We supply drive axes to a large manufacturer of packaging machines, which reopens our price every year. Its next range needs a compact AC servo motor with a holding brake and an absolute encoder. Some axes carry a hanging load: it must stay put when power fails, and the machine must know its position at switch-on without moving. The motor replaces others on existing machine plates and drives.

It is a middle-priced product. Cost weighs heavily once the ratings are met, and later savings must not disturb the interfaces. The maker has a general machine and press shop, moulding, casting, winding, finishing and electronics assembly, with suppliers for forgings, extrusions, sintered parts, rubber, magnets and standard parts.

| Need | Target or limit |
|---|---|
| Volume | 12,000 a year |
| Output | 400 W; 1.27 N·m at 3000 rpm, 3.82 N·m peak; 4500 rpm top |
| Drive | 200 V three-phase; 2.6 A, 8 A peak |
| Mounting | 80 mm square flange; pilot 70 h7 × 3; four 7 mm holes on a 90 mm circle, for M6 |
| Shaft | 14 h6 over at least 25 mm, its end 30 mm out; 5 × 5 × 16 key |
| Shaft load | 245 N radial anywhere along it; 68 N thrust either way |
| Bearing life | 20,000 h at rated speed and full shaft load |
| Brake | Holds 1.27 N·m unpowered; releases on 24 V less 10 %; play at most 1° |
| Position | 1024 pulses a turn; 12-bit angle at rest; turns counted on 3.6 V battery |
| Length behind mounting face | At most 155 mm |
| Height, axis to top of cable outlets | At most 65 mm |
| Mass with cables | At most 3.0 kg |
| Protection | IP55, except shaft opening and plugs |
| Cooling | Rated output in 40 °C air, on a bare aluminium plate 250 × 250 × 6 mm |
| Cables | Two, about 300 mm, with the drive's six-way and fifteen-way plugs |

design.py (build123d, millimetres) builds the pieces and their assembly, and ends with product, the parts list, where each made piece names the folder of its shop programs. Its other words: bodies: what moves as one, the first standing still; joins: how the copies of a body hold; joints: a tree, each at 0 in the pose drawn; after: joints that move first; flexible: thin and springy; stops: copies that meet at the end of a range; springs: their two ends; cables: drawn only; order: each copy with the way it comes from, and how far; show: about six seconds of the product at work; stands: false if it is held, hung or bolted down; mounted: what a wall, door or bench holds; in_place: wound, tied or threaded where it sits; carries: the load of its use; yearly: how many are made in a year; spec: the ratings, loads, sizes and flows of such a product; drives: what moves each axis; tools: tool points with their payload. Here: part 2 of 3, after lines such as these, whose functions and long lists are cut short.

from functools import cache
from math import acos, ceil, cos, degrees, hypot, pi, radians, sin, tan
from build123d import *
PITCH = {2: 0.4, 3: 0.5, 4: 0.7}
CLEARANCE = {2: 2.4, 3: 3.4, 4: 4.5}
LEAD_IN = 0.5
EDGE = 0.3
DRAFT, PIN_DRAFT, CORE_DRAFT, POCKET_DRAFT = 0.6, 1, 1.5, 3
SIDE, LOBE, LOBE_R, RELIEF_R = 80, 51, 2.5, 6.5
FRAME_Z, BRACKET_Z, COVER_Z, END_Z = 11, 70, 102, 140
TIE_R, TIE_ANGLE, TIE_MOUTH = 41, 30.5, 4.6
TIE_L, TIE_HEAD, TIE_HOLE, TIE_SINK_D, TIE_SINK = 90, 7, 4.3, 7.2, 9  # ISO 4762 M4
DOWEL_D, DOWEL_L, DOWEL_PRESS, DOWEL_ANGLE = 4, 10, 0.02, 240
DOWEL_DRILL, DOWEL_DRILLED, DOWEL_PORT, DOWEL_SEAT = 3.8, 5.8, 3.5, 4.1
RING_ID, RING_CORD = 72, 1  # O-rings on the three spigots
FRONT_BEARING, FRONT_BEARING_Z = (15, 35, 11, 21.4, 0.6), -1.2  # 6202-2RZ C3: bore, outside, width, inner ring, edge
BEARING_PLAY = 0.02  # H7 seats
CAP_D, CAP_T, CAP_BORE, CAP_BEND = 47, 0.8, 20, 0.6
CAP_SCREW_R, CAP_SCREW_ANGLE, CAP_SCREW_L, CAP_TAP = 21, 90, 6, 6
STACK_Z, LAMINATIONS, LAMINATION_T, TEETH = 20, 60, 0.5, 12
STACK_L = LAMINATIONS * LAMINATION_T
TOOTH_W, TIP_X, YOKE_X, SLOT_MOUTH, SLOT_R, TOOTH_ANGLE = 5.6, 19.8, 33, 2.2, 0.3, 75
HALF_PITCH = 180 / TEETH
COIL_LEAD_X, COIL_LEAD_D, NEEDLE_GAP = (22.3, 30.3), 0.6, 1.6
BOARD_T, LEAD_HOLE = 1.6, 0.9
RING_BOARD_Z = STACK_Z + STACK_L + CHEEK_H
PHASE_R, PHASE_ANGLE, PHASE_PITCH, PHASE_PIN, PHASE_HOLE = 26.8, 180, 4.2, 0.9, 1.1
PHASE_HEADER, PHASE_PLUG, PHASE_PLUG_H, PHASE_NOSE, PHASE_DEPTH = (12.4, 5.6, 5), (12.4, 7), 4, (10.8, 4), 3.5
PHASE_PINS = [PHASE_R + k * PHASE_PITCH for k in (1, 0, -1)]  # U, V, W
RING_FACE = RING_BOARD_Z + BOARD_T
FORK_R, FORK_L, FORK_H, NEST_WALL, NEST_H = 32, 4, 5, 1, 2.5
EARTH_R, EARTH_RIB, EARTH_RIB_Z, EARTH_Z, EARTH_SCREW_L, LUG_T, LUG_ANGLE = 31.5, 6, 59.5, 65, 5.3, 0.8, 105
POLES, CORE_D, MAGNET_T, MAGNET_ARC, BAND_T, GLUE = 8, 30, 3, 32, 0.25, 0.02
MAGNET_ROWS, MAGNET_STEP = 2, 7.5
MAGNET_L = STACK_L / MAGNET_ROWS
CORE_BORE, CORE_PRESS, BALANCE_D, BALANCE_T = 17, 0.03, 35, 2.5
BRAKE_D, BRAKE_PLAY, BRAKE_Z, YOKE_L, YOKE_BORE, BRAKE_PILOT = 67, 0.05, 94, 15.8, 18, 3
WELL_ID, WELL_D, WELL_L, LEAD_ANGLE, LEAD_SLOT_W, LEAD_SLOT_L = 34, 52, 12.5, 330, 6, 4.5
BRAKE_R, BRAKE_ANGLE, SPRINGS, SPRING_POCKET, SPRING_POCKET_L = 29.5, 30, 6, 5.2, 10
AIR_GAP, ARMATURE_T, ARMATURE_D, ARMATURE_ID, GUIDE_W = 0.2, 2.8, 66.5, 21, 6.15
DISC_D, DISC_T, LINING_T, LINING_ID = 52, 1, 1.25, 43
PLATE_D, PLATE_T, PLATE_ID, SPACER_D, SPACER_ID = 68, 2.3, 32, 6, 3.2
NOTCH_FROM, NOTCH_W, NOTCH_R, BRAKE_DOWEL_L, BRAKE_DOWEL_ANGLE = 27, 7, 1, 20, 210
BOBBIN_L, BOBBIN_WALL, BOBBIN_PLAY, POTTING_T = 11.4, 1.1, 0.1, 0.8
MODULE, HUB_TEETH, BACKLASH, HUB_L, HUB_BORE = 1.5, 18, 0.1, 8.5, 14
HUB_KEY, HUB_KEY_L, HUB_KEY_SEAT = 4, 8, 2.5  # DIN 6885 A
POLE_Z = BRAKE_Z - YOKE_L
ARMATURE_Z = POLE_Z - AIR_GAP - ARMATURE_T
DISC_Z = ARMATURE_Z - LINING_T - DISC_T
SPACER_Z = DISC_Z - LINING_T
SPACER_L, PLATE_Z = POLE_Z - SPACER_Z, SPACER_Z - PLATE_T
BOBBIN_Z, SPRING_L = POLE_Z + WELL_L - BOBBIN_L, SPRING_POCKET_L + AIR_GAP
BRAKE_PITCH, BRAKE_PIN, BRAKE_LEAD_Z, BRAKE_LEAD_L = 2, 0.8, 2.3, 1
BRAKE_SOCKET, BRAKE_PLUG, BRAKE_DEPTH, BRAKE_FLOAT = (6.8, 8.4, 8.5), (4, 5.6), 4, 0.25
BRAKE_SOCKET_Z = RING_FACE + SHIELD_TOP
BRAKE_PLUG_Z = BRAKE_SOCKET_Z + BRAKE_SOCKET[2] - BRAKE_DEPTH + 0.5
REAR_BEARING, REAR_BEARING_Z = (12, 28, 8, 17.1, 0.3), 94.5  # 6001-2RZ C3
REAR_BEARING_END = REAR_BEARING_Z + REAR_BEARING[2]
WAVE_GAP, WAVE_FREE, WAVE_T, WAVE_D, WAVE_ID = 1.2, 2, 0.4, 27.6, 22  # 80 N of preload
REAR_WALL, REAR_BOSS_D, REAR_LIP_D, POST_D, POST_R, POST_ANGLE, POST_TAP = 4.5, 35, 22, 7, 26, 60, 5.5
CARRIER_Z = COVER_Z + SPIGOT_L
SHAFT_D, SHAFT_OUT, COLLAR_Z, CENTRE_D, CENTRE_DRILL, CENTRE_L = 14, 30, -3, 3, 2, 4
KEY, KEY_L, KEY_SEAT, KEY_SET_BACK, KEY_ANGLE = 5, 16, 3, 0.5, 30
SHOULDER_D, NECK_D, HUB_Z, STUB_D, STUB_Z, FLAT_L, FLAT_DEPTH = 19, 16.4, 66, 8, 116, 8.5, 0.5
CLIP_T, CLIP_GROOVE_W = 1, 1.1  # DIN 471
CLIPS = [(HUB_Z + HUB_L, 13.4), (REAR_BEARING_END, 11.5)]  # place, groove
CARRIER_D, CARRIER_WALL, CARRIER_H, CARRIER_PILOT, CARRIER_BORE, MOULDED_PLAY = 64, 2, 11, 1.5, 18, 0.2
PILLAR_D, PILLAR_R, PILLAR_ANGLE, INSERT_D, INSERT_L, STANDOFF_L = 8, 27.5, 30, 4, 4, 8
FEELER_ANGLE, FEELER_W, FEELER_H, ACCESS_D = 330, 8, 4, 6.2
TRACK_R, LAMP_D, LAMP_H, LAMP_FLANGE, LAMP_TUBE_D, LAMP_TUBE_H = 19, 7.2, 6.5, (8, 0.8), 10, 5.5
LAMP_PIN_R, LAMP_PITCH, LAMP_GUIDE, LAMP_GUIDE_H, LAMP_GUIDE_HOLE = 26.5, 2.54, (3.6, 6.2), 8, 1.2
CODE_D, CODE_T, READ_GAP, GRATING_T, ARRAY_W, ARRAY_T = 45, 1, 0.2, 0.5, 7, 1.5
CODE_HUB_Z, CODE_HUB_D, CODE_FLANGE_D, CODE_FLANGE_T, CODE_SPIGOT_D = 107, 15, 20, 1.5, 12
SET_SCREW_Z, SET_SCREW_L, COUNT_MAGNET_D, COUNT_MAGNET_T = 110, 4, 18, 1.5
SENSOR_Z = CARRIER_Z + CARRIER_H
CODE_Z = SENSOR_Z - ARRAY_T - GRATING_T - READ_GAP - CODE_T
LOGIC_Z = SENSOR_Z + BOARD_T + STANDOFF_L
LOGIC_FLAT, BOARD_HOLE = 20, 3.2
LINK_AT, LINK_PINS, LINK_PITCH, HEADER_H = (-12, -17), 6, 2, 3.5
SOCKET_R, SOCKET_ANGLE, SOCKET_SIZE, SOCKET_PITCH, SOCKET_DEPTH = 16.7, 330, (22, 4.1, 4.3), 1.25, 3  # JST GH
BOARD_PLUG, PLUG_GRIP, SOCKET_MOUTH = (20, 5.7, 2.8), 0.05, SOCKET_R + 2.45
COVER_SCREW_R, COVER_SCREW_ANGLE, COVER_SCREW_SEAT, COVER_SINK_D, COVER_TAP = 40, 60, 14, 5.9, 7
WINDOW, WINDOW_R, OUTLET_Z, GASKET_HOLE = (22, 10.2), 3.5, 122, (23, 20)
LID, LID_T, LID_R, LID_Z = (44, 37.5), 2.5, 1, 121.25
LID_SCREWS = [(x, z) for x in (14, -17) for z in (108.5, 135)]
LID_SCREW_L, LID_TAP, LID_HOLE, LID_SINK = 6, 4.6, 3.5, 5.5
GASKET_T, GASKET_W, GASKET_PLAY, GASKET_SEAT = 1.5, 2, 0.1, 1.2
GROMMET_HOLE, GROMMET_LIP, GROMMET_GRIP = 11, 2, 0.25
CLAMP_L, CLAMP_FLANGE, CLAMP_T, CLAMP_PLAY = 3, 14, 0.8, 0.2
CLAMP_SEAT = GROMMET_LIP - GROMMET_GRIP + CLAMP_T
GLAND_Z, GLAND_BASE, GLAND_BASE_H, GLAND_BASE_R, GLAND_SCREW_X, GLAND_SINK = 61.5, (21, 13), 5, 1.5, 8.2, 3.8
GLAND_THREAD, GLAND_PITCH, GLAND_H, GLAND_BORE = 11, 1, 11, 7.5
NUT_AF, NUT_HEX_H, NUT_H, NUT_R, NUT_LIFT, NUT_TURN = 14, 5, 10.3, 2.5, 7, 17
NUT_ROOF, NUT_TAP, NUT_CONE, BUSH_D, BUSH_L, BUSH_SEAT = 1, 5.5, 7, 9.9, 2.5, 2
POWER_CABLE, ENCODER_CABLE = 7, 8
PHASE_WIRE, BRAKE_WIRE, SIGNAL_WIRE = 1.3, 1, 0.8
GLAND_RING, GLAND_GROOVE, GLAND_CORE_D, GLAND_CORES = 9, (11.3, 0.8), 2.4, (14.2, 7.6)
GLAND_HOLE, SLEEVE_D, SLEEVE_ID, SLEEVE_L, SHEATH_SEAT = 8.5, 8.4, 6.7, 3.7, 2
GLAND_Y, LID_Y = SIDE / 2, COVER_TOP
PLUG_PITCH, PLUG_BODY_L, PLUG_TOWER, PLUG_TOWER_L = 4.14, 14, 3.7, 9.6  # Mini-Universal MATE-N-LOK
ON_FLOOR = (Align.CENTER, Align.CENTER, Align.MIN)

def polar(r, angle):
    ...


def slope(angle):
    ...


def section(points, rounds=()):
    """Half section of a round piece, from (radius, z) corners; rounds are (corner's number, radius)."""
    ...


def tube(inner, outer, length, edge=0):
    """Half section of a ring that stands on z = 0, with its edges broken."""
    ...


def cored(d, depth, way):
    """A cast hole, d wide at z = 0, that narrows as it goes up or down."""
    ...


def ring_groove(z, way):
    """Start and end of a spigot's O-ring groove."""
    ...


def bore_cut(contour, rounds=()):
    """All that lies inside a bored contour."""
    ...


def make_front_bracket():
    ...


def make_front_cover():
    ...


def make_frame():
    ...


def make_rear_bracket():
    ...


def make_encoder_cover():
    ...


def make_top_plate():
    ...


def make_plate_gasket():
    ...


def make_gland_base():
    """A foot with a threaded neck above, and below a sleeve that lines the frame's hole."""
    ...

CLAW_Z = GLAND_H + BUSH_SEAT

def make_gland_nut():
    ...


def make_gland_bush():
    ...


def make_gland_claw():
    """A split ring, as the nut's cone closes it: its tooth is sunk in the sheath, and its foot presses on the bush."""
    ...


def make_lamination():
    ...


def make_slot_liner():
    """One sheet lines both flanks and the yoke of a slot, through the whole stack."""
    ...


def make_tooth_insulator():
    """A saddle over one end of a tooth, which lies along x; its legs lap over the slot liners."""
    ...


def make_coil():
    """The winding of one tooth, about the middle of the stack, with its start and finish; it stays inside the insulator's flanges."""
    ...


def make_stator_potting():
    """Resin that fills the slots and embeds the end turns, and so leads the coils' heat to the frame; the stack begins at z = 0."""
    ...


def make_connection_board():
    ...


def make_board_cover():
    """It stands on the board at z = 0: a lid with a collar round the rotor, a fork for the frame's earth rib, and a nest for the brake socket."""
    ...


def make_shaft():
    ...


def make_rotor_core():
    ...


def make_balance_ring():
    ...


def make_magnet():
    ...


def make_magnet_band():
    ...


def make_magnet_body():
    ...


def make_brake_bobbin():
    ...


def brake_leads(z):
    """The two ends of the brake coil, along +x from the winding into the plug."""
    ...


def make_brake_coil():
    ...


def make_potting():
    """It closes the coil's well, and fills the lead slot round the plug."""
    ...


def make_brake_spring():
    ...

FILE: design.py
def plug_notch():
    """The way for the brake's plug through armature and plate."""
    with BuildSketch() as sketch:
        with PolarLocations(NOTCH_FROM, 1, LEAD_ANGLE):
            RectangleRounded(PLATE_D / 2 + 2 * NOTCH_R - NOTCH_FROM, NOTCH_W, NOTCH_R, align=(Align.MIN, Align.CENTER))
    return sketch.sketch


def make_armature():
    with BuildPart() as part:
        with BuildSketch():
            Circle(ARMATURE_D / 2)
            Circle(ARMATURE_ID / 2, mode=Mode.SUBTRACT)
            with PolarLocations(BRAKE_R + GUIDE_W / 2, 3, BRAKE_ANGLE):
                SlotCenterToCenter(GUIDE_W, GUIDE_W, mode=Mode.SUBTRACT)
            add(plug_notch(), mode=Mode.SUBTRACT)
        extrude(amount=ARMATURE_T)
    return part.part


def make_brake_plate():
    with BuildPart() as part:
        revolve(tube(PLATE_ID, PLATE_D, PLATE_T), Axis.Z)
        extrude(plug_notch(), PLATE_T, mode=Mode.SUBTRACT)
        with PolarLocations(BRAKE_R, 3, BRAKE_ANGLE):
            Hole(CLEARANCE[3] / 2)
    return part.part


def make_brake_spacer():
    with BuildPart() as part:
        revolve(tube(SPACER_ID, SPACER_D, SPACER_L), Axis.Z)
    return part.part


def spline_flank(root, tip, play):
    """Three (radius, half angle) points up a 20 degree involute flank."""
    pitch, base = MODULE * HUB_TEETH / 2, MODULE * HUB_TEETH / 2 * cos(radians(20))

    def involute(r):
        angle = acos(min(base / r, 1))
        return tan(angle) - angle

    return [(r, degrees((pi * MODULE / 2 + play) / (2 * pitch) + involute(pitch) - involute(r))) for r in (root, (root + tip) / 2, tip)]


def spline(root, tip, play):
    """The hub's toothed outline; play widens its teeth."""
    base = MODULE * HUB_TEETH / 2 * cos(radians(20))
    flank, step = spline_flank(max(root, base), tip, play), 360 / HUB_TEETH
    with BuildSketch() as sketch:
        with BuildLine():
            for k in range(HUB_TEETH):
                rising, falling = ([polar(r, k * step + side * half) for r, half in flank] for side in (-1, 1))
                feet = [polar(root, k * step + turn) for turn in (-flank[0][1], flank[0][1], step - flank[0][1])]
                ThreePointArc(*rising)
                RadiusArc(rising[-1], falling[-1], -tip)
                ThreePointArc(*falling)
                RadiusArc(feet[1], feet[2], -root)
                if root < base:
                    Line(feet[0], rising[0])
                    Line(falling[0], feet[1])
        make_face()
    return sketch.sketch


HUB_TIP_R = MODULE * (HUB_TEETH + 2) / 2
HUB_KEYWAY_TO = HUB_BORE / 2 - HUB_KEY_SEAT + HUB_KEY + 0.3
DISC_SPLINE = (HUB_TIP_R - 1.5 * MODULE, HUB_TIP_R + 0.2, 0)


def make_brake_hub():
    with BuildPart() as part:
        extrude(spline(HUB_TIP_R - 2.25 * MODULE, HUB_TIP_R, -BACKLASH), HUB_L)
        revolve(tube(HUB_BORE, 2 * HUB_TIP_R + 0.02, HUB_L, LEAD_IN), Axis.Z, mode=Mode.INTERSECT)
        with BuildSketch():
            Rectangle(HUB_KEYWAY_TO, HUB_KEY, align=(Align.MIN, Align.CENTER))
        extrude(amount=HUB_L, mode=Mode.SUBTRACT)
    return part.part


def make_disc_core():
    with BuildPart() as part:
        with BuildSketch():
            Circle(DISC_D / 2)
            add(spline(*DISC_SPLINE), mode=Mode.SUBTRACT)
        extrude(amount=DISC_T)
    return part.part


def make_lining():
    with BuildPart() as part:
        revolve(tube(LINING_ID, DISC_D, LINING_T), Axis.Z)
    return part.part


# Encoder

PILOT_R = (REAR_LIP_D - BEARING_PLAY) / 2
CARRIER_CONTOUR = [(PILOT_R - EDGE, -CARRIER_PILOT), (PILOT_R, EDGE - CARRIER_PILOT), (PILOT_R, 0)]


def encoder_carrier_moulding():
    """A tray round the code disc; one slot takes the dowel and passes the hub's key, another the feeler that sets the reading gap."""
    outside, pilot, lean = CARRIER_D / 2, PILOT_R + MOULDED_PLAY, CARRIER_H * slope(1)
    with BuildPart() as part:
        revolve(section([
            (CARRIER_BORE / 2, -CARRIER_PILOT), (pilot, -CARRIER_PILOT), (pilot, 0), (outside, 0),
            (outside - lean, CARRIER_H), (outside - CARRIER_WALL + lean, CARRIER_H), (outside - CARRIER_WALL, CARRIER_WALL), (CARRIER_BORE / 2 + 0.1, CARRIER_WALL),
        ], [(6, CARRIER_WALL / 2)]), Axis.Z)
        with BuildSketch(), PolarLocations(PILLAR_R, 3, PILLAR_ANGLE):
            Circle(PILLAR_D / 2 + lean)
        extrude(amount=CARRIER_H, taper=1)
        with BuildSketch(), Locations((TRACK_R, 0)):
            Circle(LAMP_TUBE_D / 2)
        extrude(amount=LAMP_TUBE_H, taper=1)
        with BuildSketch(), Locations((LAMP_PIN_R, 0)):
            RectangleRounded(*LAMP_GUIDE, 1)
        extrude(amount=LAMP_GUIDE_H, taper=1)
        with BuildSketch(), PolarLocations(BRAKE_R + DOWEL_D, 1, BRAKE_DOWEL_ANGLE):
            SlotCenterToCenter(2 * DOWEL_D + MOULDED_PLAY, DOWEL_SEAT)
        extrude(amount=CARRIER_H, taper=-DRAFT, mode=Mode.SUBTRACT)
        with BuildSketch(Plane.XY.offset(CARRIER_H)), PolarLocations(outside, 1, FEELER_ANGLE):
            Rectangle(4 * CARRIER_WALL, FEELER_W)
        extrude(amount=-FEELER_H, taper=1, mode=Mode.SUBTRACT)
        with Locations((0, 0, CARRIER_H)), PolarLocations(PILLAR_R, 3, PILLAR_ANGLE):
            Hole(INSERT_D / 2 - 0.02, INSERT_L + 1)
            add(cored(CLEARANCE[3], CARRIER_H - CARRIER_WALL, -1), mode=Mode.SUBTRACT)
        with PolarLocations(POST_R, 3, POST_ANGLE):
            Hole(CLEARANCE[3] / 2)
        with Locations((TRACK_R, 0)), Locations(Rot(180, 0, 0)):
            CounterBoreHole((LAMP_D + MOULDED_PLAY) / 2, (LAMP_FLANGE[0] + MOULDED_PLAY) / 2, LAMP_FLANGE[1])
        with Locations((LAMP_PIN_R, 0)), GridLocations(0, LAMP_PITCH, 1, 2):
            Hole(LAMP_GUIDE_HOLE / 2)
    return part.part


def make_encoder_carrier():
    with BuildPart() as part:
        add(encoder_carrier_moulding())
        revolve(section([*CARRIER_CONTOUR, (REAR_LIP_D, 0), (REAR_LIP_D, -CARRIER_PILOT)]), Axis.Z, mode=Mode.SUBTRACT)
    return part.part


CODE_SEAT = CODE_Z - CODE_HUB_Z
CODE_HUB_L = CODE_SEAT + CODE_T + COUNT_MAGNET_T
CODE_HUB_FRONT = [
    (CODE_HUB_D / 2 - EDGE, 0), (CODE_HUB_D / 2, EDGE), (CODE_HUB_D / 2, CODE_SEAT - CODE_FLANGE_T),
    (CODE_FLANGE_D / 2, CODE_SEAT - CODE_FLANGE_T), (CODE_FLANGE_D / 2, CODE_SEAT),
]
CODE_HUB_REAR = [(CODE_SPIGOT_D / 2 - EDGE, CODE_HUB_L), (CODE_SPIGOT_D / 2, CODE_HUB_L - EDGE), (CODE_SPIGOT_D / 2, CODE_SEAT)]
CODE_HUB_BORE = [(STUB_D / 2 + EDGE, 0), (STUB_D / 2, EDGE), (STUB_D / 2, CODE_HUB_L)]


def make_encoder_hub():
    """It slides on the shaft to set the reading gap; a set screw on the shaft's flat locks it."""
    with BuildPart() as part:
        revolve(section([*CODE_HUB_FRONT, *CODE_HUB_REAR[::-1], *CODE_HUB_BORE[::-1]]), Axis.Z)
        with BuildSketch(Plane.YZ), Locations((0, SET_SCREW_Z - CODE_HUB_Z)):
            Circle(3 / 2)
        extrude(amount=CODE_HUB_D, mode=Mode.SUBTRACT)
    return part.part


def make_code_disc():
    with BuildPart() as part:
        revolve(tube(CODE_SPIGOT_D + 0.1, CODE_D, CODE_T), Axis.Z)
    return part.part


def make_count_magnet():
    with BuildPart() as part:
        revolve(tube(CODE_SPIGOT_D + 0.1, COUNT_MAGNET_D, COUNT_MAGNET_T), Axis.Z)
    return part.part


def make_sensor_board():
    with BuildPart() as part:
        with BuildSketch():
            Circle(CARRIER_D / 2)
            with PolarLocations(POST_R, 3, POST_ANGLE):
                Circle(ACCESS_D / 2, mode=Mode.SUBTRACT)
            with PolarLocations(PILLAR_R, 3, PILLAR_ANGLE):
                Circle(BOARD_HOLE / 2, mode=Mode.SUBTRACT)
            with Locations((LAMP_PIN_R, 0)), GridLocations(0, LAMP_PITCH, 1, 2):
                Circle(LEAD_HOLE / 2, mode=Mode.SUBTRACT)
        extrude(amount=BOARD_T)
    return part.part


def make_logic_board():
    with BuildPart() as part:
        with BuildSketch():
            Circle(CARRIER_D / 2)
            with Locations((0, LOGIC_FLAT)):
                Rectangle(CARRIER_D, CARRIER_D, align=(Align.CENTER, Align.MIN), mode=Mode.SUBTRACT)
            with PolarLocations(PILLAR_R, 3, PILLAR_ANGLE):
                Circle(BOARD_HOLE / 2, mode=Mode.SUBTRACT)
        extrude(amount=BOARD_T)
    return part.part


# Bought parts

def make_lamp():
    """A point source in a barrel with a collimating lens; its flange stands on z = 0, and its leads are formed back to the sensor board."""
    reach, drop, (flange, thickness) = LAMP_PIN_R - TRACK_R, -2.5, LAMP_FLANGE
    with BuildPart() as part:
        revolve(bore_cut([(flange / 2, 0), (flange / 2, thickness), (LAMP_D / 2, thickness), (LAMP_D / 2, LAMP_H)], [(4, 1.4)]), Axis.Z)
        for y in (-LAMP_PITCH / 2, LAMP_PITCH / 2):
            with BuildLine() as lead:
                FilletPolyline((0, y, 0), (0, y, drop), (reach, y, drop), (reach, y, CARRIER_H + BOARD_T + 0.8), radius=0.8)
            with BuildSketch(), Locations((0, y)):
                Circle(COIL_LEAD_D / 2)
            sweep(path=lead.wire())
    return part.part


def make_chip(thickness):
    with BuildPart() as part:
        Box(ARRAY_W, ARRAY_W, thickness, align=ON_FLOOR)
    return part.part


def make_link_header():
    with BuildPart() as part:
        Box(LINK_PINS * LINK_PITCH, 2 * LINK_PITCH, HEADER_H, align=ON_FLOOR)
        with GridLocations(LINK_PITCH, LINK_PITCH, LINK_PINS, 2):
            Box(0.5, 0.5, 2 * HEADER_H, align=ON_FLOOR)
    return part.part


def make_link_socket():
    with BuildPart() as part:
        Box(LINK_PINS * LINK_PITCH + 0.5, 2 * LINK_PITCH, STANDOFF_L - HEADER_H, align=ON_FLOOR)
        with GridLocations(LINK_PITCH, LINK_PITCH, LINK_PINS, 2):
            Box(0.5, 0.5, HEADER_H + 0.3, align=ON_FLOOR, mode=Mode.SUBTRACT)
    return part.part


SOCKET_MIDDLE = SOCKET_SIZE[2] / 2


def keyed_outline(plug, grip=0):
    """A small plug's section, with its key on one side; it lies in x and z."""
    width, _, height = plug
    with BuildSketch(Plane.XZ) as sketch:
        with Locations((0, SOCKET_MIDDLE)):
            Rectangle(width + grip, height)
        with Locations((width / 4, SOCKET_MIDDLE - height / 2)):
            Rectangle(1, 0.6)
    return sketch.sketch


def wire_ways(y, ways):
    """The cavities that the wires enter, in the face at y."""
    with BuildSketch(Plane.XZ.offset(-y)) as sketch:
        with Locations((0, SOCKET_MIDDLE)), GridLocations(SOCKET_PITCH, 0, ways, 1):
            Rectangle(1.05, 1.2)
    return sketch.sketch


def make_wire_socket(size, plug):
    """Its mouth lies at y = 0 and faces +y."""
    with BuildPart() as part:
        Box(*size, align=(Align.CENTER, Align.MAX, Align.MIN))
        extrude(keyed_outline(plug), SOCKET_DEPTH, dir=(0, -1, 0), mode=Mode.SUBTRACT)
    return part.part


def make_wire_plug(plug, wires):
    with BuildPart() as part:
        extrude(keyed_outline(plug, PLUG_GRIP), plug[1], dir=(0, 1, 0))
        extrude(wire_ways(plug[1], wires), 2, dir=(0, -1, 0), mode=Mode.SUBTRACT)
    return part.part


def keyed(size, play=0):
    """The section of a plug that is mated along z; one corner is cut off as its key."""
    with BuildSketch() as sketch:
        Rectangle(size[0] + 2 * play, size[1] + 2 * play)
        chamfer(sketch.vertices().sort_by_distance((*size, 0))[0], 1)
    return sketch.sketch


PHASE_ENTRY, BRAKE_ENTRY = PHASE_HEADER[2] + PHASE_PLUG_H / 2, NEST_H + 1


def make_phase_header():
    """It stands on the board at z = 0, with its row of pins along x."""
    with BuildPart() as part:
        Box(*PHASE_HEADER, align=ON_FLOOR)
        extrude(Plane.XY.offset(PHASE_HEADER[2]) * keyed(PHASE_NOSE), -PHASE_DEPTH, mode=Mode.SUBTRACT)
        with BuildSketch(Plane.XY.offset(-BOARD_T - 0.5)), GridLocations(PHASE_PITCH, 0, 3, 1):
            Circle(PHASE_PIN / 2)
        extrude(amount=BOARD_T + PHASE_HEADER[2])
    return part.part


def make_phase_plug():
    """In the header's coordinates; the cores enter its side that faces -y."""
    mouth = Plane.XY.offset(PHASE_HEADER[2])
    with BuildPart() as part:
        with BuildSketch(mouth):
            RectangleRounded(*PHASE_PLUG, 0.5)
        extrude(amount=PHASE_PLUG_H)
        extrude(mouth * keyed(PHASE_NOSE, PLUG_GRIP / 2), -PHASE_DEPTH)
        with BuildSketch(mouth), GridLocations(PHASE_PITCH, 0, 3, 1):
            Circle(PHASE_PIN / 2)
        extrude(amount=-PHASE_DEPTH, mode=Mode.SUBTRACT)
        with BuildSketch(Plane.XZ), Locations((0, PHASE_ENTRY)), GridLocations(PHASE_PITCH, 0, 3, 1):
            Circle(PHASE_WIRE / 2 + 0.2)
        extrude(amount=PHASE_PLUG[1], mode=Mode.SUBTRACT)
    return part.part


def make_brake_socket():
    """Its mouth faces +z; the cores enter its side that faces -x."""
    mouth = Plane.XY.offset(BRAKE_SOCKET[2])
    with BuildPart() as part:
        Box(*BRAKE_SOCKET, align=ON_FLOOR)
        extrude(mouth * keyed(BRAKE_PLUG, BRAKE_FLOAT), -BRAKE_DEPTH, mode=Mode.SUBTRACT)
        chamfer(part.faces().sort_by(Axis.Z)[-1].inner_wires()[0].edges(), LEAD_IN)
        with BuildSketch(mouth.offset(-BRAKE_DEPTH)), GridLocations(0, BRAKE_PITCH, 1, 2):
            Circle(BRAKE_PIN / 2)
        extrude(amount=BRAKE_DEPTH - 1)
        with BuildSketch(Plane.YZ.offset(-1)), Locations((0, BRAKE_ENTRY)), GridLocations(BRAKE_PITCH, 0, 2, 1):
            Circle(BRAKE_WIRE / 2 + 0.1)
        extrude(amount=-BRAKE_SOCKET[0], mode=Mode.SUBTRACT)
    return part.part


def make_brake_plug():
    """A post with its nose at z = 0; its foot is potted in the magnet body, where the coil's leads are soldered in."""
    with BuildPart() as part:
        extrude(keyed(BRAKE_PLUG), POLE_Z + LEAD_SLOT_L - BRAKE_PLUG_Z)
        chamfer(part.edges().group_by(Axis.Z)[0], LEAD_IN)
        with BuildSketch(), GridLocations(0, BRAKE_PITCH, 1, 2):
            Circle(BRAKE_PIN / 2)
        extrude(amount=BRAKE_DEPTH, mode=Mode.SUBTRACT)
        with Locations((-BRAKE_R, 0)):
            add(brake_leads(BOBBIN_Z + BRAKE_LEAD_Z - BRAKE_PLUG_Z), mode=Mode.SUBTRACT)
    return part.part


def make_plug(columns, rows):
    """A cable plug: its wires enter at z = 0, its contacts stand in keyed towers, its latch lies toward +y."""
    depth = rows * PLUG_PITCH + 0.8
    with BuildPart() as part:
        with BuildSketch():
            RectangleRounded(columns * PLUG_PITCH + 1.2, depth, 0.5)
        extrude(amount=PLUG_BODY_L)
        with BuildSketch(Plane.XY.offset(PLUG_BODY_L)), GridLocations(PLUG_PITCH, PLUG_PITCH, columns, rows):
            RectangleRounded(PLUG_TOWER, PLUG_TOWER, 0.8)
        extrude(amount=PLUG_TOWER_L)
        chamfer(part.edges().group_by(Axis.Z)[-1], 0.4)
        for z, d in ((0, 2.8), (PLUG_BODY_L + PLUG_TOWER_L, 2)):
            with Locations((0, 0, z)), GridLocations(PLUG_PITCH, PLUG_PITCH, columns, rows):
                Hole(d / 2, 3)
        with BuildSketch(Plane.YZ), Locations((depth / 2, 0)):
            Polygon((0, 9), (1.5, 9), (1.5, 3), (2.7, 3), (2.7, 20), (1.5, 21), (0.6, 19), (1.5, 19), (1.5, 11), (0, 11), align=None)
        extrude(amount=2, both=True)
    return part.part


def make_grommet():
    """Its groove takes the top plate, whose upper face is z = 0."""
    bore, waist, under = ENCODER_CABLE / 2 - GROMMET_GRIP, GROMMET_HOLE / 2 + GROMMET_GRIP, -LID_T - GROMMET_LIP
    with BuildPart() as part:
        revolve(section([(bore, 3), (6.5, 3), (7.5, 0), (waist, 0), (waist, -LID_T), (7, -LID_T), (6, under), (bore, under)], [(1, 1.5)]), Axis.Z)
    return part.part


def make_cable_clamp():
    """A ferrule crimped on the sheath; its square flange, under z = 0, lies in the cover's seat and takes pull, push and twist."""
    with BuildPart() as part:
        with BuildSketch():
            RectangleRounded(CLAMP_FLANGE, CLAMP_FLANGE, WINDOW_R)
        extrude(amount=-CLAMP_T)
        with BuildSketch():
            Circle(ENCODER_CABLE / 2 + CLAMP_T)
        extrude(amount=-CLAMP_L)
        Hole(ENCODER_CABLE / 2)
    return part.part


def make_earth_lug():
    """A ring terminal; its barrel lies along +x."""
    with BuildPart() as part:
        with BuildSketch():
            Circle(3)
            Rectangle(5, 2, align=(Align.MIN, Align.CENTER))
            Circle(BOARD_HOLE / 2, mode=Mode.SUBTRACT)
        extrude(amount=LUG_T)
        with BuildSketch(Plane.YZ.offset(4)), Locations((0, 1.4)):
            Circle(1.5)
        extrude(amount=4.5)
        with BuildSketch(Plane.YZ.offset(5.5)), Locations((0, 1.4)):
            Circle(PHASE_WIRE / 2 + 0.05)
        extrude(amount=3, mode=Mode.SUBTRACT)
    return part.part


def make_inner_ring(bore, outside, width, ring, edge):
    with BuildPart() as part:
        a, b = bore / 2, ring / 2
        revolve(section([(a + edge, 0), (b, 0), (b, width), (a + edge, width), (a, width - edge), (a, edge)]), Axis.Z)
    return part.part


def make_outer_ring(bore, outside, width, ring, edge):
    """With its balls and its two seals."""
    a, b, land = ring / 2 + 0.1, outside / 2, outside / 2 - (ring - bore) / 2 + 0.3
    with BuildPart() as part:
        revolve(section([
            (a, EDGE), (land, EDGE), (land, 0), (b - edge, 0), (b, edge), (b, width - edge), (b - edge, width), (land, width), (land, width - EDGE), (a, width - EDGE),
        ]), Axis.Z)
    return part.part


def make_wave_washer():
    """Three waves, drawn at their free height."""
    rise = (WAVE_FREE - WAVE_T) / 2
    with BuildPart() as part:
        rims = [Edge.make_spline([Vector(*polar(d / 2, a), rise * (1 + cos(radians(3 * a)))) for a in range(0, 360, 10)], periodic=True) for d in (WAVE_ID, WAVE_D)]
        add(Solid.extrude(Face.make_surface_from_curves(*rims), (0, 0, WAVE_T)))
    return part.part

def make_circlip(groove):
    with BuildPart() as part:
        with BuildSketch():
            with Locations((-0.4, 0)):
                Circle(groove / 2 + 1.6)
            with Locations((groove / 2 + 1.4, 0)):
                RectangleRounded(3.2, 7, 1.2)
            Circle(groove / 2, mode=Mode.SUBTRACT)
            Rectangle(groove, 1, align=(Align.MIN, Align.CENTER), mode=Mode.SUBTRACT)
            with Locations((groove / 2 + 1.3, 0)), GridLocations(0, 4, 1, 2):
                Circle(0.75, mode=Mode.SUBTRACT)
        extrude(amount=CLIP_T)
    return part.part


def make_key(size, length, square_end=False):
    """It stands on x = 0 and runs along +z."""
    with BuildPart() as part:
        with BuildSketch(Plane.YZ):
            with Locations((0, length / 2)):
                SlotOverall(length, size, rotation=90)
            if square_end:
                Rectangle(size, length / 2, align=(Align.CENTER, Align.MIN))
        extrude(amount=size)
        chamfer(part.edges().group_by(Axis.X)[-1], 0.2)
    return part.part


def make_o_ring(bore):
    with BuildPart() as part:
        Torus((bore + RING_CORD) / 2, RING_CORD / 2)
    return part.part


def make_dowel(length):
    with BuildPart() as part:
        Cylinder(DOWEL_D / 2, length, align=ON_FLOOR)
        chamfer(part.edges().filter_by(GeomType.CIRCLE), EDGE)
    return part.part


def make_insert():
    with BuildPart() as part:
        revolve(section([(1.5, 0), (INSERT_D / 2, 0), (INSERT_D / 2, -INSERT_L), (1.5, -INSERT_L)]), Axis.Z)
    return part.part


def make_standoff():
    with BuildPart() as part:
        with BuildSketch():
            RegularPolygon(5 / 2, 6, major_radius=False)
        extrude(amount=STANDOFF_L)
        with BuildSketch():
            Circle(3 / 2)
        extrude(amount=-5.5)
        with Locations((0, 0, STANDOFF_L)):
            Hole(3 / 2, 6)
    return part.part


def shank(d, length):
    """A screw's shank, from under the head to the axis at its tip."""
    tip = 0.7 * PITCH[d]
    return [(d / 2, tip - length), (d / 2 - tip, -length), (0, -length)]


def cross_recess(d, top):
    with BuildPart() as recess:
        with BuildSketch(Plane.XY.offset(top - 0.55 * d)):
            Rectangle(1.1 * d, 0.25 * d)
            Rectangle(0.25 * d, 1.1 * d)
        extrude(amount=d)
        with Locations((0, 0, top - 0.55 * d)):
            Cone(0.2 * d, 0.85 * d, d, align=ON_FLOOR, mode=Mode.INTERSECT)
    return recess.part


def make_pan_screw(d, length, head, height, washer=None):
    """washer: diameter and thickness of a captive spring washer."""
    under, lift = ([(washer[0] / 2, washer[1]), (washer[0] / 2, 0)], washer[1]) if washer else ([], 0)
    with BuildPart() as part:
        revolve(section([(0, lift + height), (head / 2, lift + height), (head / 2, lift), *under, (d / 2, 0), *shank(d, length)], [(1, 0.55 * height)]), Axis.Z)
        add(cross_recess(d, lift + height), mode=Mode.SUBTRACT)
    return part.part


def make_countersunk_screw(d, length, head, crown=0):
    top = [(0, crown), (head / 4, crown), (head / 2, 0)] if crown else [(0, 0), (head / 2, 0)]
    with BuildPart() as part:
        revolve(section([*top, (d / 2, (d - head) / 2), *shank(d, length)], [(1, head)] if crown else []), Axis.Z)
        add(cross_recess(d, crown), mode=Mode.SUBTRACT)
    return part.part


def make_set_screw(d, length, key):
    with BuildPart() as part:
        revolve(section([(0, 0), (d / 2, 0), *shank(d, length)]), Axis.Z)
        with BuildSketch():
            RegularPolygon(key / 2, 6, major_radius=False)
        extrude(amount=-key, mode=Mode.SUBTRACT)
    return part.part


def make_socket_screw(d, length, head, height, key, edge=EDGE):
    with BuildPart() as part:
        revolve(section([(0, height), (head / 2, height), (head / 2, 0), (d / 2, 0), *shank(d, length)], [(1, edge)]), Axis.Z)
        with BuildSketch(Plane.XY.offset(height)):
            RegularPolygon(key / 2, 6, major_radius=False)
        extrude(amount=-0.55 * height, mode=Mode.SUBTRACT)
    return part.part


# Places

MOTOR = Plane((0, 0, SIDE / 2), x_dir=(-1, 0, 0), z_dir=(0, 1, 0)).location
FLIP = Rot(180, 0, 0)
ENCODER_PLUG_AT = Pos(-56, 156, 10.35) * Rot(0, -57, 0) * Rot(20, 0, 0)
ENCODER_SHEATH_AT = Pos(-42, 162, 4.2) * Rot(0, -85, 0) * Rot(25, 0, 0)
POWER_PLUG_AT = Pos(-60, 223, 4.25) * Rot(40, 0, 180)
POWER_SHEATH_AT = Pos(-53, 238, 3.6) * Rot(0, 0, -45) * Rot(90, 0, 180)


def at(z, r=0, angle=0):
    """A place on the motor's axis, or r off it at an angle."""
    return MOTOR * Rot(0, 0, angle) * Pos(r, 0, z)


def around(count, z, r=0, angle=0):
    return [at(z, r, angle + 360 * k / count) for k in range(count)]


def on_top(x, y, z):
    """A place on the cable side, with its z pointing up."""
    return MOTOR * Pos(x, y, z) * Rot(-90, 0, 0)


PHASE_AT, BRAKE_SOCKET_AT = at(RING_FACE, PHASE_R, PHASE_ANGLE), at(BRAKE_SOCKET_Z, BRAKE_R, LEAD_ANGLE)
SOCKET_AT = at(LOGIC_Z + BOARD_T, SOCKET_MOUTH, SOCKET_ANGLE) * Rot(0, 0, -90)
FLAT_ANGLE, CLAMP_Y = KEY_ANGLE + 180, LID_Y - CLAMP_SEAT + CLAMP_T
MAGNETS = [(STACK_Z + row * MAGNET_L, row * MAGNET_STEP + 360 * k / POLES) for row in range(MAGNET_ROWS) for k in range(POLES)]

if __name__ == "__main__":
    lamination, liner, insulator, coil, magnet = make_lamination(), make_slot_liner(), make_tooth_insulator(), make_coil(), make_magnet()
    balance_ring, lining, spring, spacer = make_balance_ring(), make_lining(), make_brake_spring(), make_brake_spacer()
    o_ring, dowel, insert, standoff = make_o_ring(RING_ID), make_dowel(DOWEL_L), make_insert(), make_standoff()
    tie_bolt = make_socket_screw(4, TIE_L, TIE_HEAD, 4, 3)
    cover_screw = make_socket_screw(3, 20, 5.5, 3, 2.5)
    brake_screw = make_socket_screw(3, 10, 5.5, 3, 2.5)
    plate_screw = make_socket_screw(3, 14, 5.7, 1.65, 2, 1.4)
    pan_screw = make_pan_screw(3, 6, 5.6, 2.4)
    front_screw = make_pan_screw(2, CAP_SCREW_L - 0.5, 3.5, 1.3, (3.9, 0.5))
    lid_screw = make_countersunk_screw(3, LID_SCREW_L, LID_SINK, 0.5)
    gland_screw = make_countersunk_screw(2, 8, GLAND_SINK)
    grooves = [sum(ring_groove(z, way)) / 2 for z, way in ((FRAME_Z, 1), (BRACKET_Z, -1), (COVER_Z, 1))]
    lug_at = at(EARTH_Z, EARTH_R) * Rot(0, 0, LUG_ANGLE)

    assembly = Compound(children=[
        at(0) * make_front_bracket(),  # Front bracket-1
        at(0) * make_front_cover(),  # Front cover-1
        *[place * FLIP * front_screw for place in around(3, -CAP_T, CAP_SCREW_R, CAP_SCREW_ANGLE)],  # Front screw
        at(FRAME_Z) * make_frame(),  # Frame-1
        at(BRACKET_Z) * make_rear_bracket(),  # Rear bracket-1
        at(COVER_Z) * make_encoder_cover(),  # Encoder cover-1
        *[at(z) * o_ring for z in grooves],  # O-ring
        *[at(z - DOWEL_L / 2, TIE_R, DOWEL_ANGLE) * dowel for z in (FRAME_Z, BRACKET_Z)],  # Dowel
        *[place * tie_bolt for place in around(4, COVER_Z - TIE_SINK, TIE_R, TIE_ANGLE)],  # Tie bolt
        *[place * cover_screw for place in around(4, COVER_Z + COVER_SCREW_SEAT, COVER_SCREW_R, COVER_SCREW_ANGLE)],  # Cover screw
        on_top(0, LID_Y - (GASKET_SEAT + GASKET_T) / 2, OUTLET_Z) * make_plate_gasket(),  # Plate gasket-1
        on_top(0, LID_Y, LID_Z) * make_top_plate(),  # Top plate-1
        *[on_top(x, LID_Y + LID_T, z) * lid_screw for x, z in LID_SCREWS],  # Top screw
        on_top(0, LID_Y + LID_T, OUTLET_Z) * make_grommet(),  # Grommet-1
        on_top(0, CLAMP_Y, OUTLET_Z) * make_cable_clamp(),  # Cable clamp-1
        on_top(0, GLAND_Y + GLAND_GROOVE[1] / 2, GLAND_Z) * make_o_ring(GLAND_RING),  # Gland O-ring-1
        on_top(0, GLAND_Y, GLAND_Z) * make_gland_base(),  # Gland base-1
        *[on_top(x, GLAND_Y + GLAND_BASE_H, GLAND_Z) * gland_screw for x in (-GLAND_SCREW_X, GLAND_SCREW_X)],  # Gland screw
        on_top(0, GLAND_Y + (GLAND_H + CLAW_Z - BUSH_L) / 2, GLAND_Z) * make_gland_bush(),  # Gland bush-1
        on_top(0, GLAND_Y + CLAW_Z, GLAND_Z) * make_gland_claw(),  # Gland claw-1
        on_top(0, GLAND_Y + NUT_LIFT, GLAND_Z) * Rot(0, 0, NUT_TURN) * make_gland_nut(),  # Gland nut-1
        lug_at * make_earth_lug(),  # Earth lug-1
        at(EARTH_Z + LUG_T, EARTH_R) * make_pan_screw(3, EARTH_SCREW_L, 5.6, 2.4, (5.9, 0.7)),  # Earth screw-1
        *[at(STACK_Z + k * LAMINATION_T) * lamination for k in range(LAMINATIONS)],  # Lamination
        *[place * liner for place in around(TEETH, STACK_Z, 0, TOOTH_ANGLE + HALF_PITCH)],  # Slot liner
        *[place * FLIP * insulator for place in around(TEETH, STACK_Z, 0, TOOTH_ANGLE)],  # Tooth insulator
        *[place * insulator for place in around(TEETH, STACK_Z + STACK_L, 0, TOOTH_ANGLE)],  # Tooth insulator
        *[place * coil for place in around(TEETH, STACK_Z + STACK_L / 2, 0, TOOTH_ANGLE)],  # Coil
        at(STACK_Z) * make_stator_potting(),  # Stator potting-1
        at(RING_BOARD_Z) * make_connection_board(),  # Connection board-1
        PHASE_AT * make_phase_header(),  # Phase header-1
        PHASE_AT * make_phase_plug(),  # Phase plug-1
        at(RING_FACE) * make_board_cover(),  # Board cover-1
        BRAKE_SOCKET_AT * make_brake_socket(),  # Brake socket-1
        at(0, 0, KEY_ANGLE) * make_shaft(),  # Shaft-1
        at(KEY_SET_BACK - SHAFT_OUT, SHAFT_D / 2 - KEY_SEAT, KEY_ANGLE) * make_key(KEY, KEY_L, True),  # Output key-1
        at(STACK_Z) * make_rotor_core(),  # Rotor core-1
        *[at(z) * balance_ring for z in (STACK_Z - BALANCE_T, STACK_Z + STACK_L)],  # Balance ring
        *[at(z, 0, angle) * magnet for z, angle in MAGNETS],  # Magnet
        at(STACK_Z) * make_magnet_band(),  # Magnet band-1
        at(FRONT_BEARING_Z) * make_inner_ring(*FRONT_BEARING),  # Front bearing inner ring-1
        at(FRONT_BEARING_Z) * make_outer_ring(*FRONT_BEARING),  # Front bearing outer ring-1
        at(REAR_BEARING_Z) * make_inner_ring(*REAR_BEARING),  # Rear bearing inner ring-1
        at(REAR_BEARING_Z) * make_outer_ring(*REAR_BEARING),  # Rear bearing outer ring-1
        at(REAR_BEARING_END - (WAVE_FREE - WAVE_GAP) / 2) * make_wave_washer(),  # Wave washer-1
        at(CLIPS[1][0]) * make_circlip(CLIPS[1][1]),  # Bearing circlip-1
        at(HUB_Z, 0, KEY_ANGLE) * make_brake_hub(),  # Brake hub-1
        at(HUB_Z + (HUB_L - HUB_KEY_L) / 2, HUB_BORE / 2 - HUB_KEY_SEAT, KEY_ANGLE) * make_key(HUB_KEY, HUB_KEY_L),  # Hub key-1
        at(CLIPS[0][0]) * make_circlip(CLIPS[0][1]),  # Hub circlip-1
        at(DISC_Z, 0, KEY_ANGLE) * make_disc_core(),  # Disc core-1
        *[at(z) * lining for z in (SPACER_Z, DISC_Z + DISC_T)],  # Lining
        at(POLE_Z) * make_magnet_body(),  # Magnet body-1
        at(BOBBIN_Z) * make_brake_bobbin(),  # Brake bobbin-1
        at(BOBBIN_Z + BOBBIN_WALL, 0, LEAD_ANGLE) * make_brake_coil(),  # Brake coil-1
        at(BRAKE_PLUG_Z, BRAKE_R, LEAD_ANGLE) * make_brake_plug(),  # Brake plug-1
        at(BOBBIN_Z - POTTING_T, 0, LEAD_ANGLE) * make_potting(),  # Potting-1
        *[place * spring for place in around(SPRINGS, POLE_Z - AIR_GAP, BRAKE_R)],  # Brake spring
        at(ARMATURE_Z) * make_armature(),  # Armature-1
        *[place * spacer for place in around(3, SPACER_Z, BRAKE_R, BRAKE_ANGLE)],  # Brake spacer
        at(PLATE_Z) * make_brake_plate(),  # Brake plate-1
        *[place * FLIP * plate_screw for place in around(3, PLATE_Z, BRAKE_R, BRAKE_ANGLE)],  # Plate screw
        *[place * brake_screw for place in around(3, BRAKE_Z + REAR_WALL, BRAKE_R, BRAKE_ANGLE)],  # Brake screw
        at(CARRIER_Z + CARRIER_WALL - BRAKE_DOWEL_L, BRAKE_R, BRAKE_DOWEL_ANGLE) * make_dowel(BRAKE_DOWEL_L),  # Brake dowel-1
        at(CARRIER_Z) * make_encoder_carrier(),  # Encoder carrier-1
        *[place * pan_screw for place in around(3, CARRIER_Z + CARRIER_WALL, POST_R, POST_ANGLE)],  # Carrier screw
        *[place * insert for place in around(3, SENSOR_Z, PILLAR_R, PILLAR_ANGLE)],  # Insert
        at(CARRIER_Z, TRACK_R) * make_lamp(),  # Infrared LED-1
        at(CODE_HUB_Z, 0, FLAT_ANGLE) * make_encoder_hub(),  # Encoder hub-1
        at(CODE_Z) * make_code_disc(),  # Code disc-1
        at(CODE_Z + CODE_T) * make_count_magnet(),  # Turn-count magnet-1
        at(SET_SCREW_Z, STUB_D / 2 - FLAT_DEPTH + SET_SCREW_L, FLAT_ANGLE) * Rot(0, 90, 0) * make_set_screw(3, SET_SCREW_L, 1.5),  # Hub screw-1
        at(SENSOR_Z) * make_sensor_board(),  # Sensor board-1
        at(SENSOR_Z - ARRAY_T, TRACK_R) * make_chip(ARRAY_T),  # Photodiode array-1
        at(SENSOR_Z - ARRAY_T - GRATING_T, TRACK_R) * make_chip(GRATING_T),  # Grating-1
        MOTOR * Pos(*LINK_AT, SENSOR_Z + BOARD_T) * make_link_header(),  # Link header-1
        *[place * standoff for place in around(3, SENSOR_Z + BOARD_T, PILLAR_R, PILLAR_ANGLE)],  # Standoff
        at(LOGIC_Z) * make_logic_board(),  # Logic board-1
        MOTOR * Pos(*LINK_AT, SENSOR_Z + BOARD_T + HEADER_H) * make_link_socket(),  # Link socket-1
        *[place * pan_screw for place in around(3, LOGIC_Z + BOARD_T, PILLAR_R, PILLAR_ANGLE)],  # Board screw
        SOCKET_AT * make_wire_socket(SOCKET_SIZE, BOARD_PLUG),  # Board socket-1
        SOCKET_AT * Pos(0, -SOCKET_DEPTH, 0) * make_wire_plug(BOARD_PLUG, 15),  # Board plug-1
        ENCODER_PLUG_AT * make_plug(5, 3),  # Encoder plug-1
        POWER_PLUG_AT * make_plug(2, 3),  # Power plug-1
    ])


# Wiring

def spot(body, place, point, way):
    """A cable's point and direction, from the coordinates of a place."""
    start = (place * Pos(*point)).position
    return [body, [round(v, 2) for v in start], [round(v, 3) for v in ((place * Pos(Vector(point) + Vector(way).normalized())).position - start)]]


def lead(d, colour, *points):
    return {"d": d, "finish": f"{colour} plastic", "through": [spot("frame", MOTOR, point, way) for point, way in points]}


def loop(d, exit_y, exit_z, points, sheath):
    """A sheathed cable from inside its outlet, through free points, to the end of its sheath."""
    start = [spot("frame", MOTOR, (0, y, exit_z), (0, 1, 0)) for y in exit_y]
    end = spot("frame", sheath, (0, 0, 0), (0, 0, 1))
    path = [Vector(start[-1][1]), *map(Vector, points), Vector(end[1])]
    legs = [(after - before).normalized() for before, after in zip(path, path[1:])]
    free = [spot("frame", Pos(), point, arriving + leaving) for point, arriving, leaving in zip(points, legs, legs[1:])]
    return {"d": d, "finish": "black rubber", "through": [*start, *free, end]}


def splay(sheath, plug, columns, rows, d, colours):
    """The cores between a sheath's end and the cavities of its plug."""
    cavities = [(i - (columns - 1) / 2, j - (rows - 1) / 2) for j in range(rows) for i in range(columns)]
    stations = [(sheath, d + 0.1, 0), (plug, PLUG_PITCH, 0), (plug, PLUG_PITCH, 2.5)]
    return [
        {"d": d, "finish": f"{colour} plastic", "through": [spot("frame", place, (i * pitch, j * pitch, z), (0, 0, 1)) for place, pitch, z in stations]}
        for (i, j), colour in zip(cavities, colours)
    ]


DOWN, REARWARD = (0, -1, 0), (0, 0, 1)
# Earth, screen and the second core of each pair are striped
POWER_COLOURS = ["red", "white", "blue", "green", "black", "black"]
SIGNAL_COLOURS = [
    "blue", "light blue", "yellow", "light yellow", "green", "light green", "black", "red",
    "dark green", "purple", "pink", "grey", "white", "brown", "orange",
]
POWER_LOOP = [(4.5, 63, 103), (20.5, 71, 111), (39.5, 85, 111), (50.5, 110, 97.5), (49, 144, 76), (36, 185, 50), (17, 222, 26), (-8, 245, 10), (-32, 249, 4)]
ENCODER_LOOP = [(0.5, 119, 101), (11.5, 113, 116), (34, 112, 116), (59.5, 121, 104.5), (71, 149, 80), (64, 178, 48), (43, 194, 20), (12, 189, 6), (-18, 173, 4.2)]
SHEATH_END, ENCODER_SHEATH_END = GLAND_Y + SHEATH_SEAT, CLAMP_Y - CLAMP_L - 0.5
LUG_MOUTH, PLUG_BACK = Vector(EARTH_R, 0, EARTH_Z + 1.4), BOARD_PLUG[1] - SOCKET_DEPTH


def down_the_gland(x, z):
    """A core's way from the sheath to the end of the gland's sleeve, x and z off its middle."""
    return [((x, y, GLAND_Z + z), DOWN) for y in (SHEATH_END, GLAND_Y - SLEEVE_L)]


def round_the_axis(r, angle, z, way=1):
    return (*polar(r, angle), z), (*polar(way, angle + 90), 0)


def into(wire, place, way, *points):
    """A core that runs on into a connector."""
    return {**wire, "through": wire["through"] + [spot("frame", place, point, way) for point in points]}


def phase_lead(k, colour):
    """U, V or W, from the gland round the collar to the phase plug."""
    r, z = PHASE_PINS[k], RING_FACE + PHASE_ENTRY
    wire = lead(PHASE_WIRE, colour, *down_the_gland(1.4 * (k - 1.4), 0), round_the_axis(PHASE_R + 1.6 * (1.5 - k), 115, GLAND_Z + 0.5), round_the_axis(r, 152, z))
    return into(wire, PHASE_AT, (0, 1, 0), *[(r - PHASE_R, y, PHASE_ENTRY) for y in (-PHASE_PLUG[1] / 2 - 1, -0.5)])


def brake_core(side):
    """A 24 V core, from the gland round the collar's other side to the brake socket."""
    r, y, z = 22 + 0.6 * side, side * BRAKE_PITCH / 2, BRAKE_SOCKET_Z + BRAKE_ENTRY
    wire = lead(BRAKE_WIRE, "black", *down_the_gland(0.4 + 0.6 * side, 1.9), *[round_the_axis(r, angle, z, -1) for angle in (62, 25, LEAD_ANGLE + 12)])
    return into(wire, BRAKE_SOCKET_AT, (1, 0, 0), *[(x, y, BRAKE_ENTRY) for x in (-BRAKE_SOCKET[0] / 2, -1.5)])


def signal_lead(pin, colour):
    """A core of the encoder cable; its bow of 60 to 90 mm lets the plug be joined or pulled while the cover stands clear of the boards."""
    k = len(SIGNAL_COLOURS) - pin  # the socket's pin 1 lies at its +x end, farthest from the outlet
    lane, layer, x = k // 3 - 2, k % 3, (k - 7) * SOCKET_PITCH
    r, z = 30.5 + 0.9 * lane, LOGIC_Z + BOARD_T + 4 + 0.9 * layer
    wire = lead(
        SIGNAL_WIRE, colour, ((-0.9 * lane, ENCODER_SHEATH_END, OUTLET_Z + 0.9 * (layer - 1)), DOWN), ((2 - 0.9 * lane, r - 2, LOGIC_Z + 1), (0.5, 0, 1)),
        *[round_the_axis(r, angle, z, -1) for angle in (65, 35, 6)],
    )
    return into(wire, SOCKET_AT, (0, -1, 0), *[(x, y, SOCKET_MIDDLE) for y in (PLUG_BACK + 0.5, PLUG_BACK - 1.5)])


earth_lead = lead(
    PHASE_WIRE, "green", *down_the_gland(2.2, 0.2), round_the_axis(30.5, 72, 62.5, -1), round_the_axis(31, 45, 64, -1),
    *[(tuple(LUG_MOUTH + Vector(polar(x, LUG_ANGLE))), (*polar(-1, LUG_ANGLE), 0)) for x in (10, 6)],
)


def copies(piece, last, first=1):
    return [f"{piece}-{k}" for k in range(first, last + 1)]


def made(name, material, finish, **more):
    return {name: {"folder": name.lower().replace(" ", "_"), "material": material, "finish": finish, **more}}


def thread(male, d, start, end, pitch=None):
    return {"male": male, "d": d, "pitch": pitch or PITCH[d], "from": [0, 0, start], "to": [0, 0, end]}


def put(names, way, travel):
    return {"put": [names] if isinstance(names, str) else names, "from": way, "travel": travel}


FRONT, REAR, ABOVE = [0, -1, 0], [0, 1, 0], [0, 0, 1]
AXIS_AT = [0, 0, SIDE / 2]


def outward(angle):
    return spot("frame", MOTOR, (0, 0, 0), (*polar(1, angle), 0))[2]


def world(r, angle, z):
    return spot("frame", MOTOR, (*polar(r, angle), z), REARWARD)[1]


product = {
    "name": "AC servo motor, 400 W, 200 V, with holding brake and absolute encoder",
    "yearly": 12000,
    "pieces": {
        **made("Front bracket", "aluminium A380", "aluminium", inside="black paint"),
        **made("Front cover", "steel DC01", "blackened steel"),
        **made("Frame", "aluminium 6063-T6", "black paint"),
        **made("Rear bracket", "aluminium A380", "black paint"),
        **made("Encoder cover", "aluminium A380", "black paint"),
        **made("Top plate", "steel DC01", "black paint"),
        **made("Plate gasket", "rubber NBR", "black rubber"),
        **made("Gland base", "PA6-GF30 V0", "black plastic", threads=[thread(True, GLAND_THREAD, GLAND_H, GLAND_BASE_H + 1.5 * GLAND_PITCH, GLAND_PITCH)]),
        **made("Gland nut", "PA6-GF30 V0", "black plastic", threads=[thread(False, GLAND_THREAD, 0, NUT_TAP, GLAND_PITCH)]),
        **made("Gland bush", "rubber NBR", "black rubber"),
        **made("Gland claw", "PA6 V0", "black plastic"),
        **made("Lamination", "electrical steel M400-50A", "steel"),
        **made("Tooth insulator", "PBT-GF30 V0", "#e8e2d0 plastic"),
        **made("Connection board", "FR4", "green plastic"),
        **made("Board cover", "PBT-GF30 V0", "#e8e2d0 plastic"),
        **made("Shaft", "steel C45", "steel"),
        **made("Rotor core", "steel C45", "steel"),
        **made("Balance ring", "brass C260", "brass"),
        **made("Brake hub", "steel C45", "blackened steel"),
        **made("Disc core", "stainless steel 304", "steel"),
        **made("Lining", "bakelite", "#5a4632 plastic"),  # a fibre-filled phenolic friction compound
        **made("Magnet body", "mild steel S235", "zinc steel"),
        **made("Brake bobbin", "PBT-GF30 V0", "#e8e2d0 plastic"),
        **made("Brake spring", "spring steel", "steel"),
        **made("Armature", "mild steel S235", "zinc steel"),
        **made("Brake spacer", "cold-heading steel C10C", "zinc steel"),
        **made("Brake plate", "mild steel S235", "zinc steel"),
        **made("Encoder carrier", "PBT-GF30 V0", "black plastic"),
        **made("Encoder hub", "brass C360", "brass"),
        **made("Sensor board", "FR4", "green plastic"),
        **made("Logic board", "FR4", "green plastic"),
        "Coil": {"bought": "enamelled copper winding wire 0.53 mm, class F, 70 turns", "material": "copper", "finish": "copper", "grams": 12},
        "Slot liner": {"bought": "aramid slot paper 0.25 mm, class H, creased", "material": "paper", "finish": "#e6d9b0 plastic", "flexible": True, "grams": 0.3},
        "Brake coil": {"bought": "enamelled copper winding wire 0.212 mm, 1150 turns, 24 V 7.5 W", "material": "copper", "finish": "copper", "grams": 50},
        "Potting": {"bought": "epoxy potting resin", "material": "epoxy", "finish": "black plastic", "grams": 1.3},
        "Stator potting": {"bought": "mineral-filled epoxy potting resin, class F, 0.9 W/m K", "material": "epoxy", "finish": "black plastic", "grams": 57},
        "Magnet": {"bought": "NdFeB arc magnet N42SH, nickel plated", "material": "NdFeB", "finish": "nickel", "grams": 3.1},
        "Magnet band": {"bought": "resin-impregnated glass banding tape", "material": "glass fibre", "finish": "#d9cfa3 plastic", "grams": 1.6},
        # Both bearings have non-contact seals, which run cool, and C3 clearance, since their m5 seats would take up a normal one
        "Front bearing inner ring": {"bought": "BEARING 6202", "suffix": "2RZ C3"},
        "Front bearing outer ring": {"bought": "BEARING 6202", "suffix": "2RZ C3"},
        "Rear bearing inner ring": {"bought": "BEARING 6001", "suffix": "2RZ C3"},
        "Rear bearing outer ring": {"bought": "BEARING 6001", "suffix": "2RZ C3"},
        "Wave washer": {
            "bought": "bearing preload wave washer for a 28 mm bore",
            "material": "spring steel", "finish": "blackened steel", "flexible": True, "grams": 0.7,
        },
        "Hub circlip": {"bought": "circlip DIN 471 14x1", "material": "spring steel", "finish": "blackened steel", "flexible": True, "grams": 0.7},
        "Bearing circlip": {"bought": "circlip DIN 471 12x1", "material": "spring steel", "finish": "blackened steel", "flexible": True, "grams": 0.6},
        "Output key": {"bought": "parallel key JIS B 1301 5x5x16, one end round", "material": "steel C45", "finish": "blackened steel", "grams": 3},
        "Hub key": {"bought": "parallel key DIN 6885 A 4x4x8", "material": "steel C45", "finish": "steel", "grams": 0.9},
        "O-ring": {"bought": f"ORING {RING_ID}x{RING_CORD}", "material": "rubber NBR"},
        "Gland O-ring": {"bought": f"ORING {GLAND_RING}x{RING_CORD}", "material": "rubber NBR"},
        "Dowel": {"bought": f"ISO2338 {DOWEL_D}x{DOWEL_L}"},
        "Brake dowel": {"bought": f"ISO2338 {DOWEL_D}x{BRAKE_DOWEL_L}"},
        "Tie bolt": {"bought": f"ISO4762 M4x{TIE_L}", "finish": "blackened steel"},
        "Cover screw": {"bought": "ISO4762 M3x20", "finish": "blackened steel"},
        "Brake screw": {"bought": "ISO4762 M3x10"},
        "Plate screw": {"bought": "ISO7380 M3x14"},
        "Carrier screw": {"bought": "ISO7045 M3x6"},
        "Board screw": {"bought": "ISO7045 M3x6"},
        "Earth screw": {
            "bought": "pan head screw with captive spring washer JIS B 1188 M3x6",
            "material": "steel", "finish": "zinc steel", "grams": 0.8, "threads": [thread(True, 3, 0, -EARTH_SCREW_L)],
        },
        "Hub screw": {"bought": f"ISO4026 M3x{SET_SCREW_L}"},
        "Front screw": {
            "bought": "pan head screw with captive spring washer JIS B 1188 M2x6",
            "material": "steel", "finish": "blackened steel", "grams": 0.3, "threads": [thread(True, 2, 0, 0.5 - CAP_SCREW_L)],
        },
        "Top screw": {
            "bought": "raised countersunk screw JIS B 1111 M3x6",
            "material": "steel", "finish": "blackened steel", "grams": 0.4, "threads": [thread(True, 3, -1.3, -LID_SCREW_L)],
        },
        "Gland screw": {
            "bought": "countersunk screw ISO 7046 M2x8",
            "material": "steel", "finish": "blackened steel", "grams": 0.2, "threads": [thread(True, 2, -1, -8)],
        },
        "Insert": {"bought": "INSERT M3x4"},
        "Standoff": {
            "bought": "hexagon spacer M3x8, male and female",
            "material": "brass", "finish": "brass", "grams": 1.4, "threads": [thread(True, 3, 0, -5.5), thread(False, 3, STANDOFF_L, STANDOFF_L - 6)],
        },
        "Grommet": {"bought": "cable grommet, bore 7.5, for an 11 mm hole in 2.5 mm sheet", "material": "rubber NBR", "finish": "black rubber", "grams": 0.7},
        "Cable clamp": {"bought": "crimp ferrule with square flange, for 8 mm cable", "material": "brass", "finish": "brass", "grams": 1.3},
        "Earth lug": {"bought": "crimp ring terminal M3", "material": "copper", "finish": "tin", "grams": 0.4},
        "Infrared LED": {"bought": "infrared point-source LED with collimating lens, 850 nm, 20 mA, beam 6.5 mm within 2 degrees, 125 C", "finish": "clear", "grams": 0.6},
        "Code disc": {"bought": "chrome-on-glass code disc, 45 mm, 1024 lines and ten Gray-code tracks", "material": "glass", "finish": "clear", "grams": 3.7},
        "Grating": {"bought": "chrome-on-glass reading mask for eleven tracks", "material": "glass", "finish": "clear", "grams": 0.06},
        "Photodiode array": {
            "bought": "absolute encoder opto chip: photodiodes and comparators for eleven tracks, 12-bit shift register, A, B and Z outputs, 5 V, 125 C",
            "finish": "black plastic", "grams": 0.2,
        },
        "Turn-count magnet": {"bought": "ferrite ring magnet 18x12x1.5, two poles", "material": "ferrite", "finish": "dark grey plastic", "grams": 1},
        "Link header": {"bought": "board-to-board pin header 2x6, 2 mm, surface mount", "finish": "black plastic", "grams": 0.4},
        "Link socket": {"bought": "board-to-board socket 2x6, 2 mm, surface mount", "finish": "black plastic", "grams": 0.4},
        "Board socket": {"bought": "JST SM15B-GHS-TB socket, 15-way", "finish": "#efe9d8 plastic", "grams": 0.5},
        "Board plug": {"bought": "JST GHR-15V-S plug, 15-way", "finish": "#efe9d8 plastic", "grams": 0.4},
        "Phase header": {"bought": "keyed board header, 3-way, 4.2 mm pitch, 300 V 9 A", "finish": "#efe9d8 plastic", "grams": 0.5},
        "Phase plug": {"bought": "keyed plug with side outlet, 3-way, 4.2 mm pitch, 300 V 9 A", "finish": "#efe9d8 plastic", "grams": 0.8},
        "Brake socket": {"bought": "keyed blind-mate socket with floating contacts, 2-way, 2 mm pitch, 3 A", "finish": "#efe9d8 plastic", "grams": 0.5},
        "Brake plug": {"bought": "keyed blind-mate stacking plug, 2-way, 2 mm pitch, 3 A", "finish": "#efe9d8 plastic", "grams": 0.6},
        "Encoder plug": {"bought": "AMP Mini-Universal MATE-N-LOK plug 172171-1, 15-way", "material": "PA6", "finish": "#dccba4 plastic", "grams": 7},
        "Power plug": {"bought": "AMP Mini-Universal MATE-N-LOK plug 172168-1, 6-way, 600 V 9 A", "material": "PA6", "finish": "#dccba4 plastic", "grams": 3},
    },

    "bodies": {
        "frame": ["Front bracket-1"],
        "rotor": [
            "Shaft-1", "Output key-1", "Rotor core-1", *copies("Balance ring", 2), *copies("Magnet", len(MAGNETS)), "Magnet band-1",
            "Front bearing inner ring-1", "Rear bearing inner ring-1", "Bearing circlip-1", "Brake hub-1", "Hub key-1", "Hub circlip-1",
            "Encoder hub-1", "Code disc-1", "Turn-count magnet-1", "Hub screw-1",
            "Disc core-1", *copies("Lining", 2),  # the released disc also floats along the hub's teeth
        ],
        "armature": ["Armature-1"],
    },
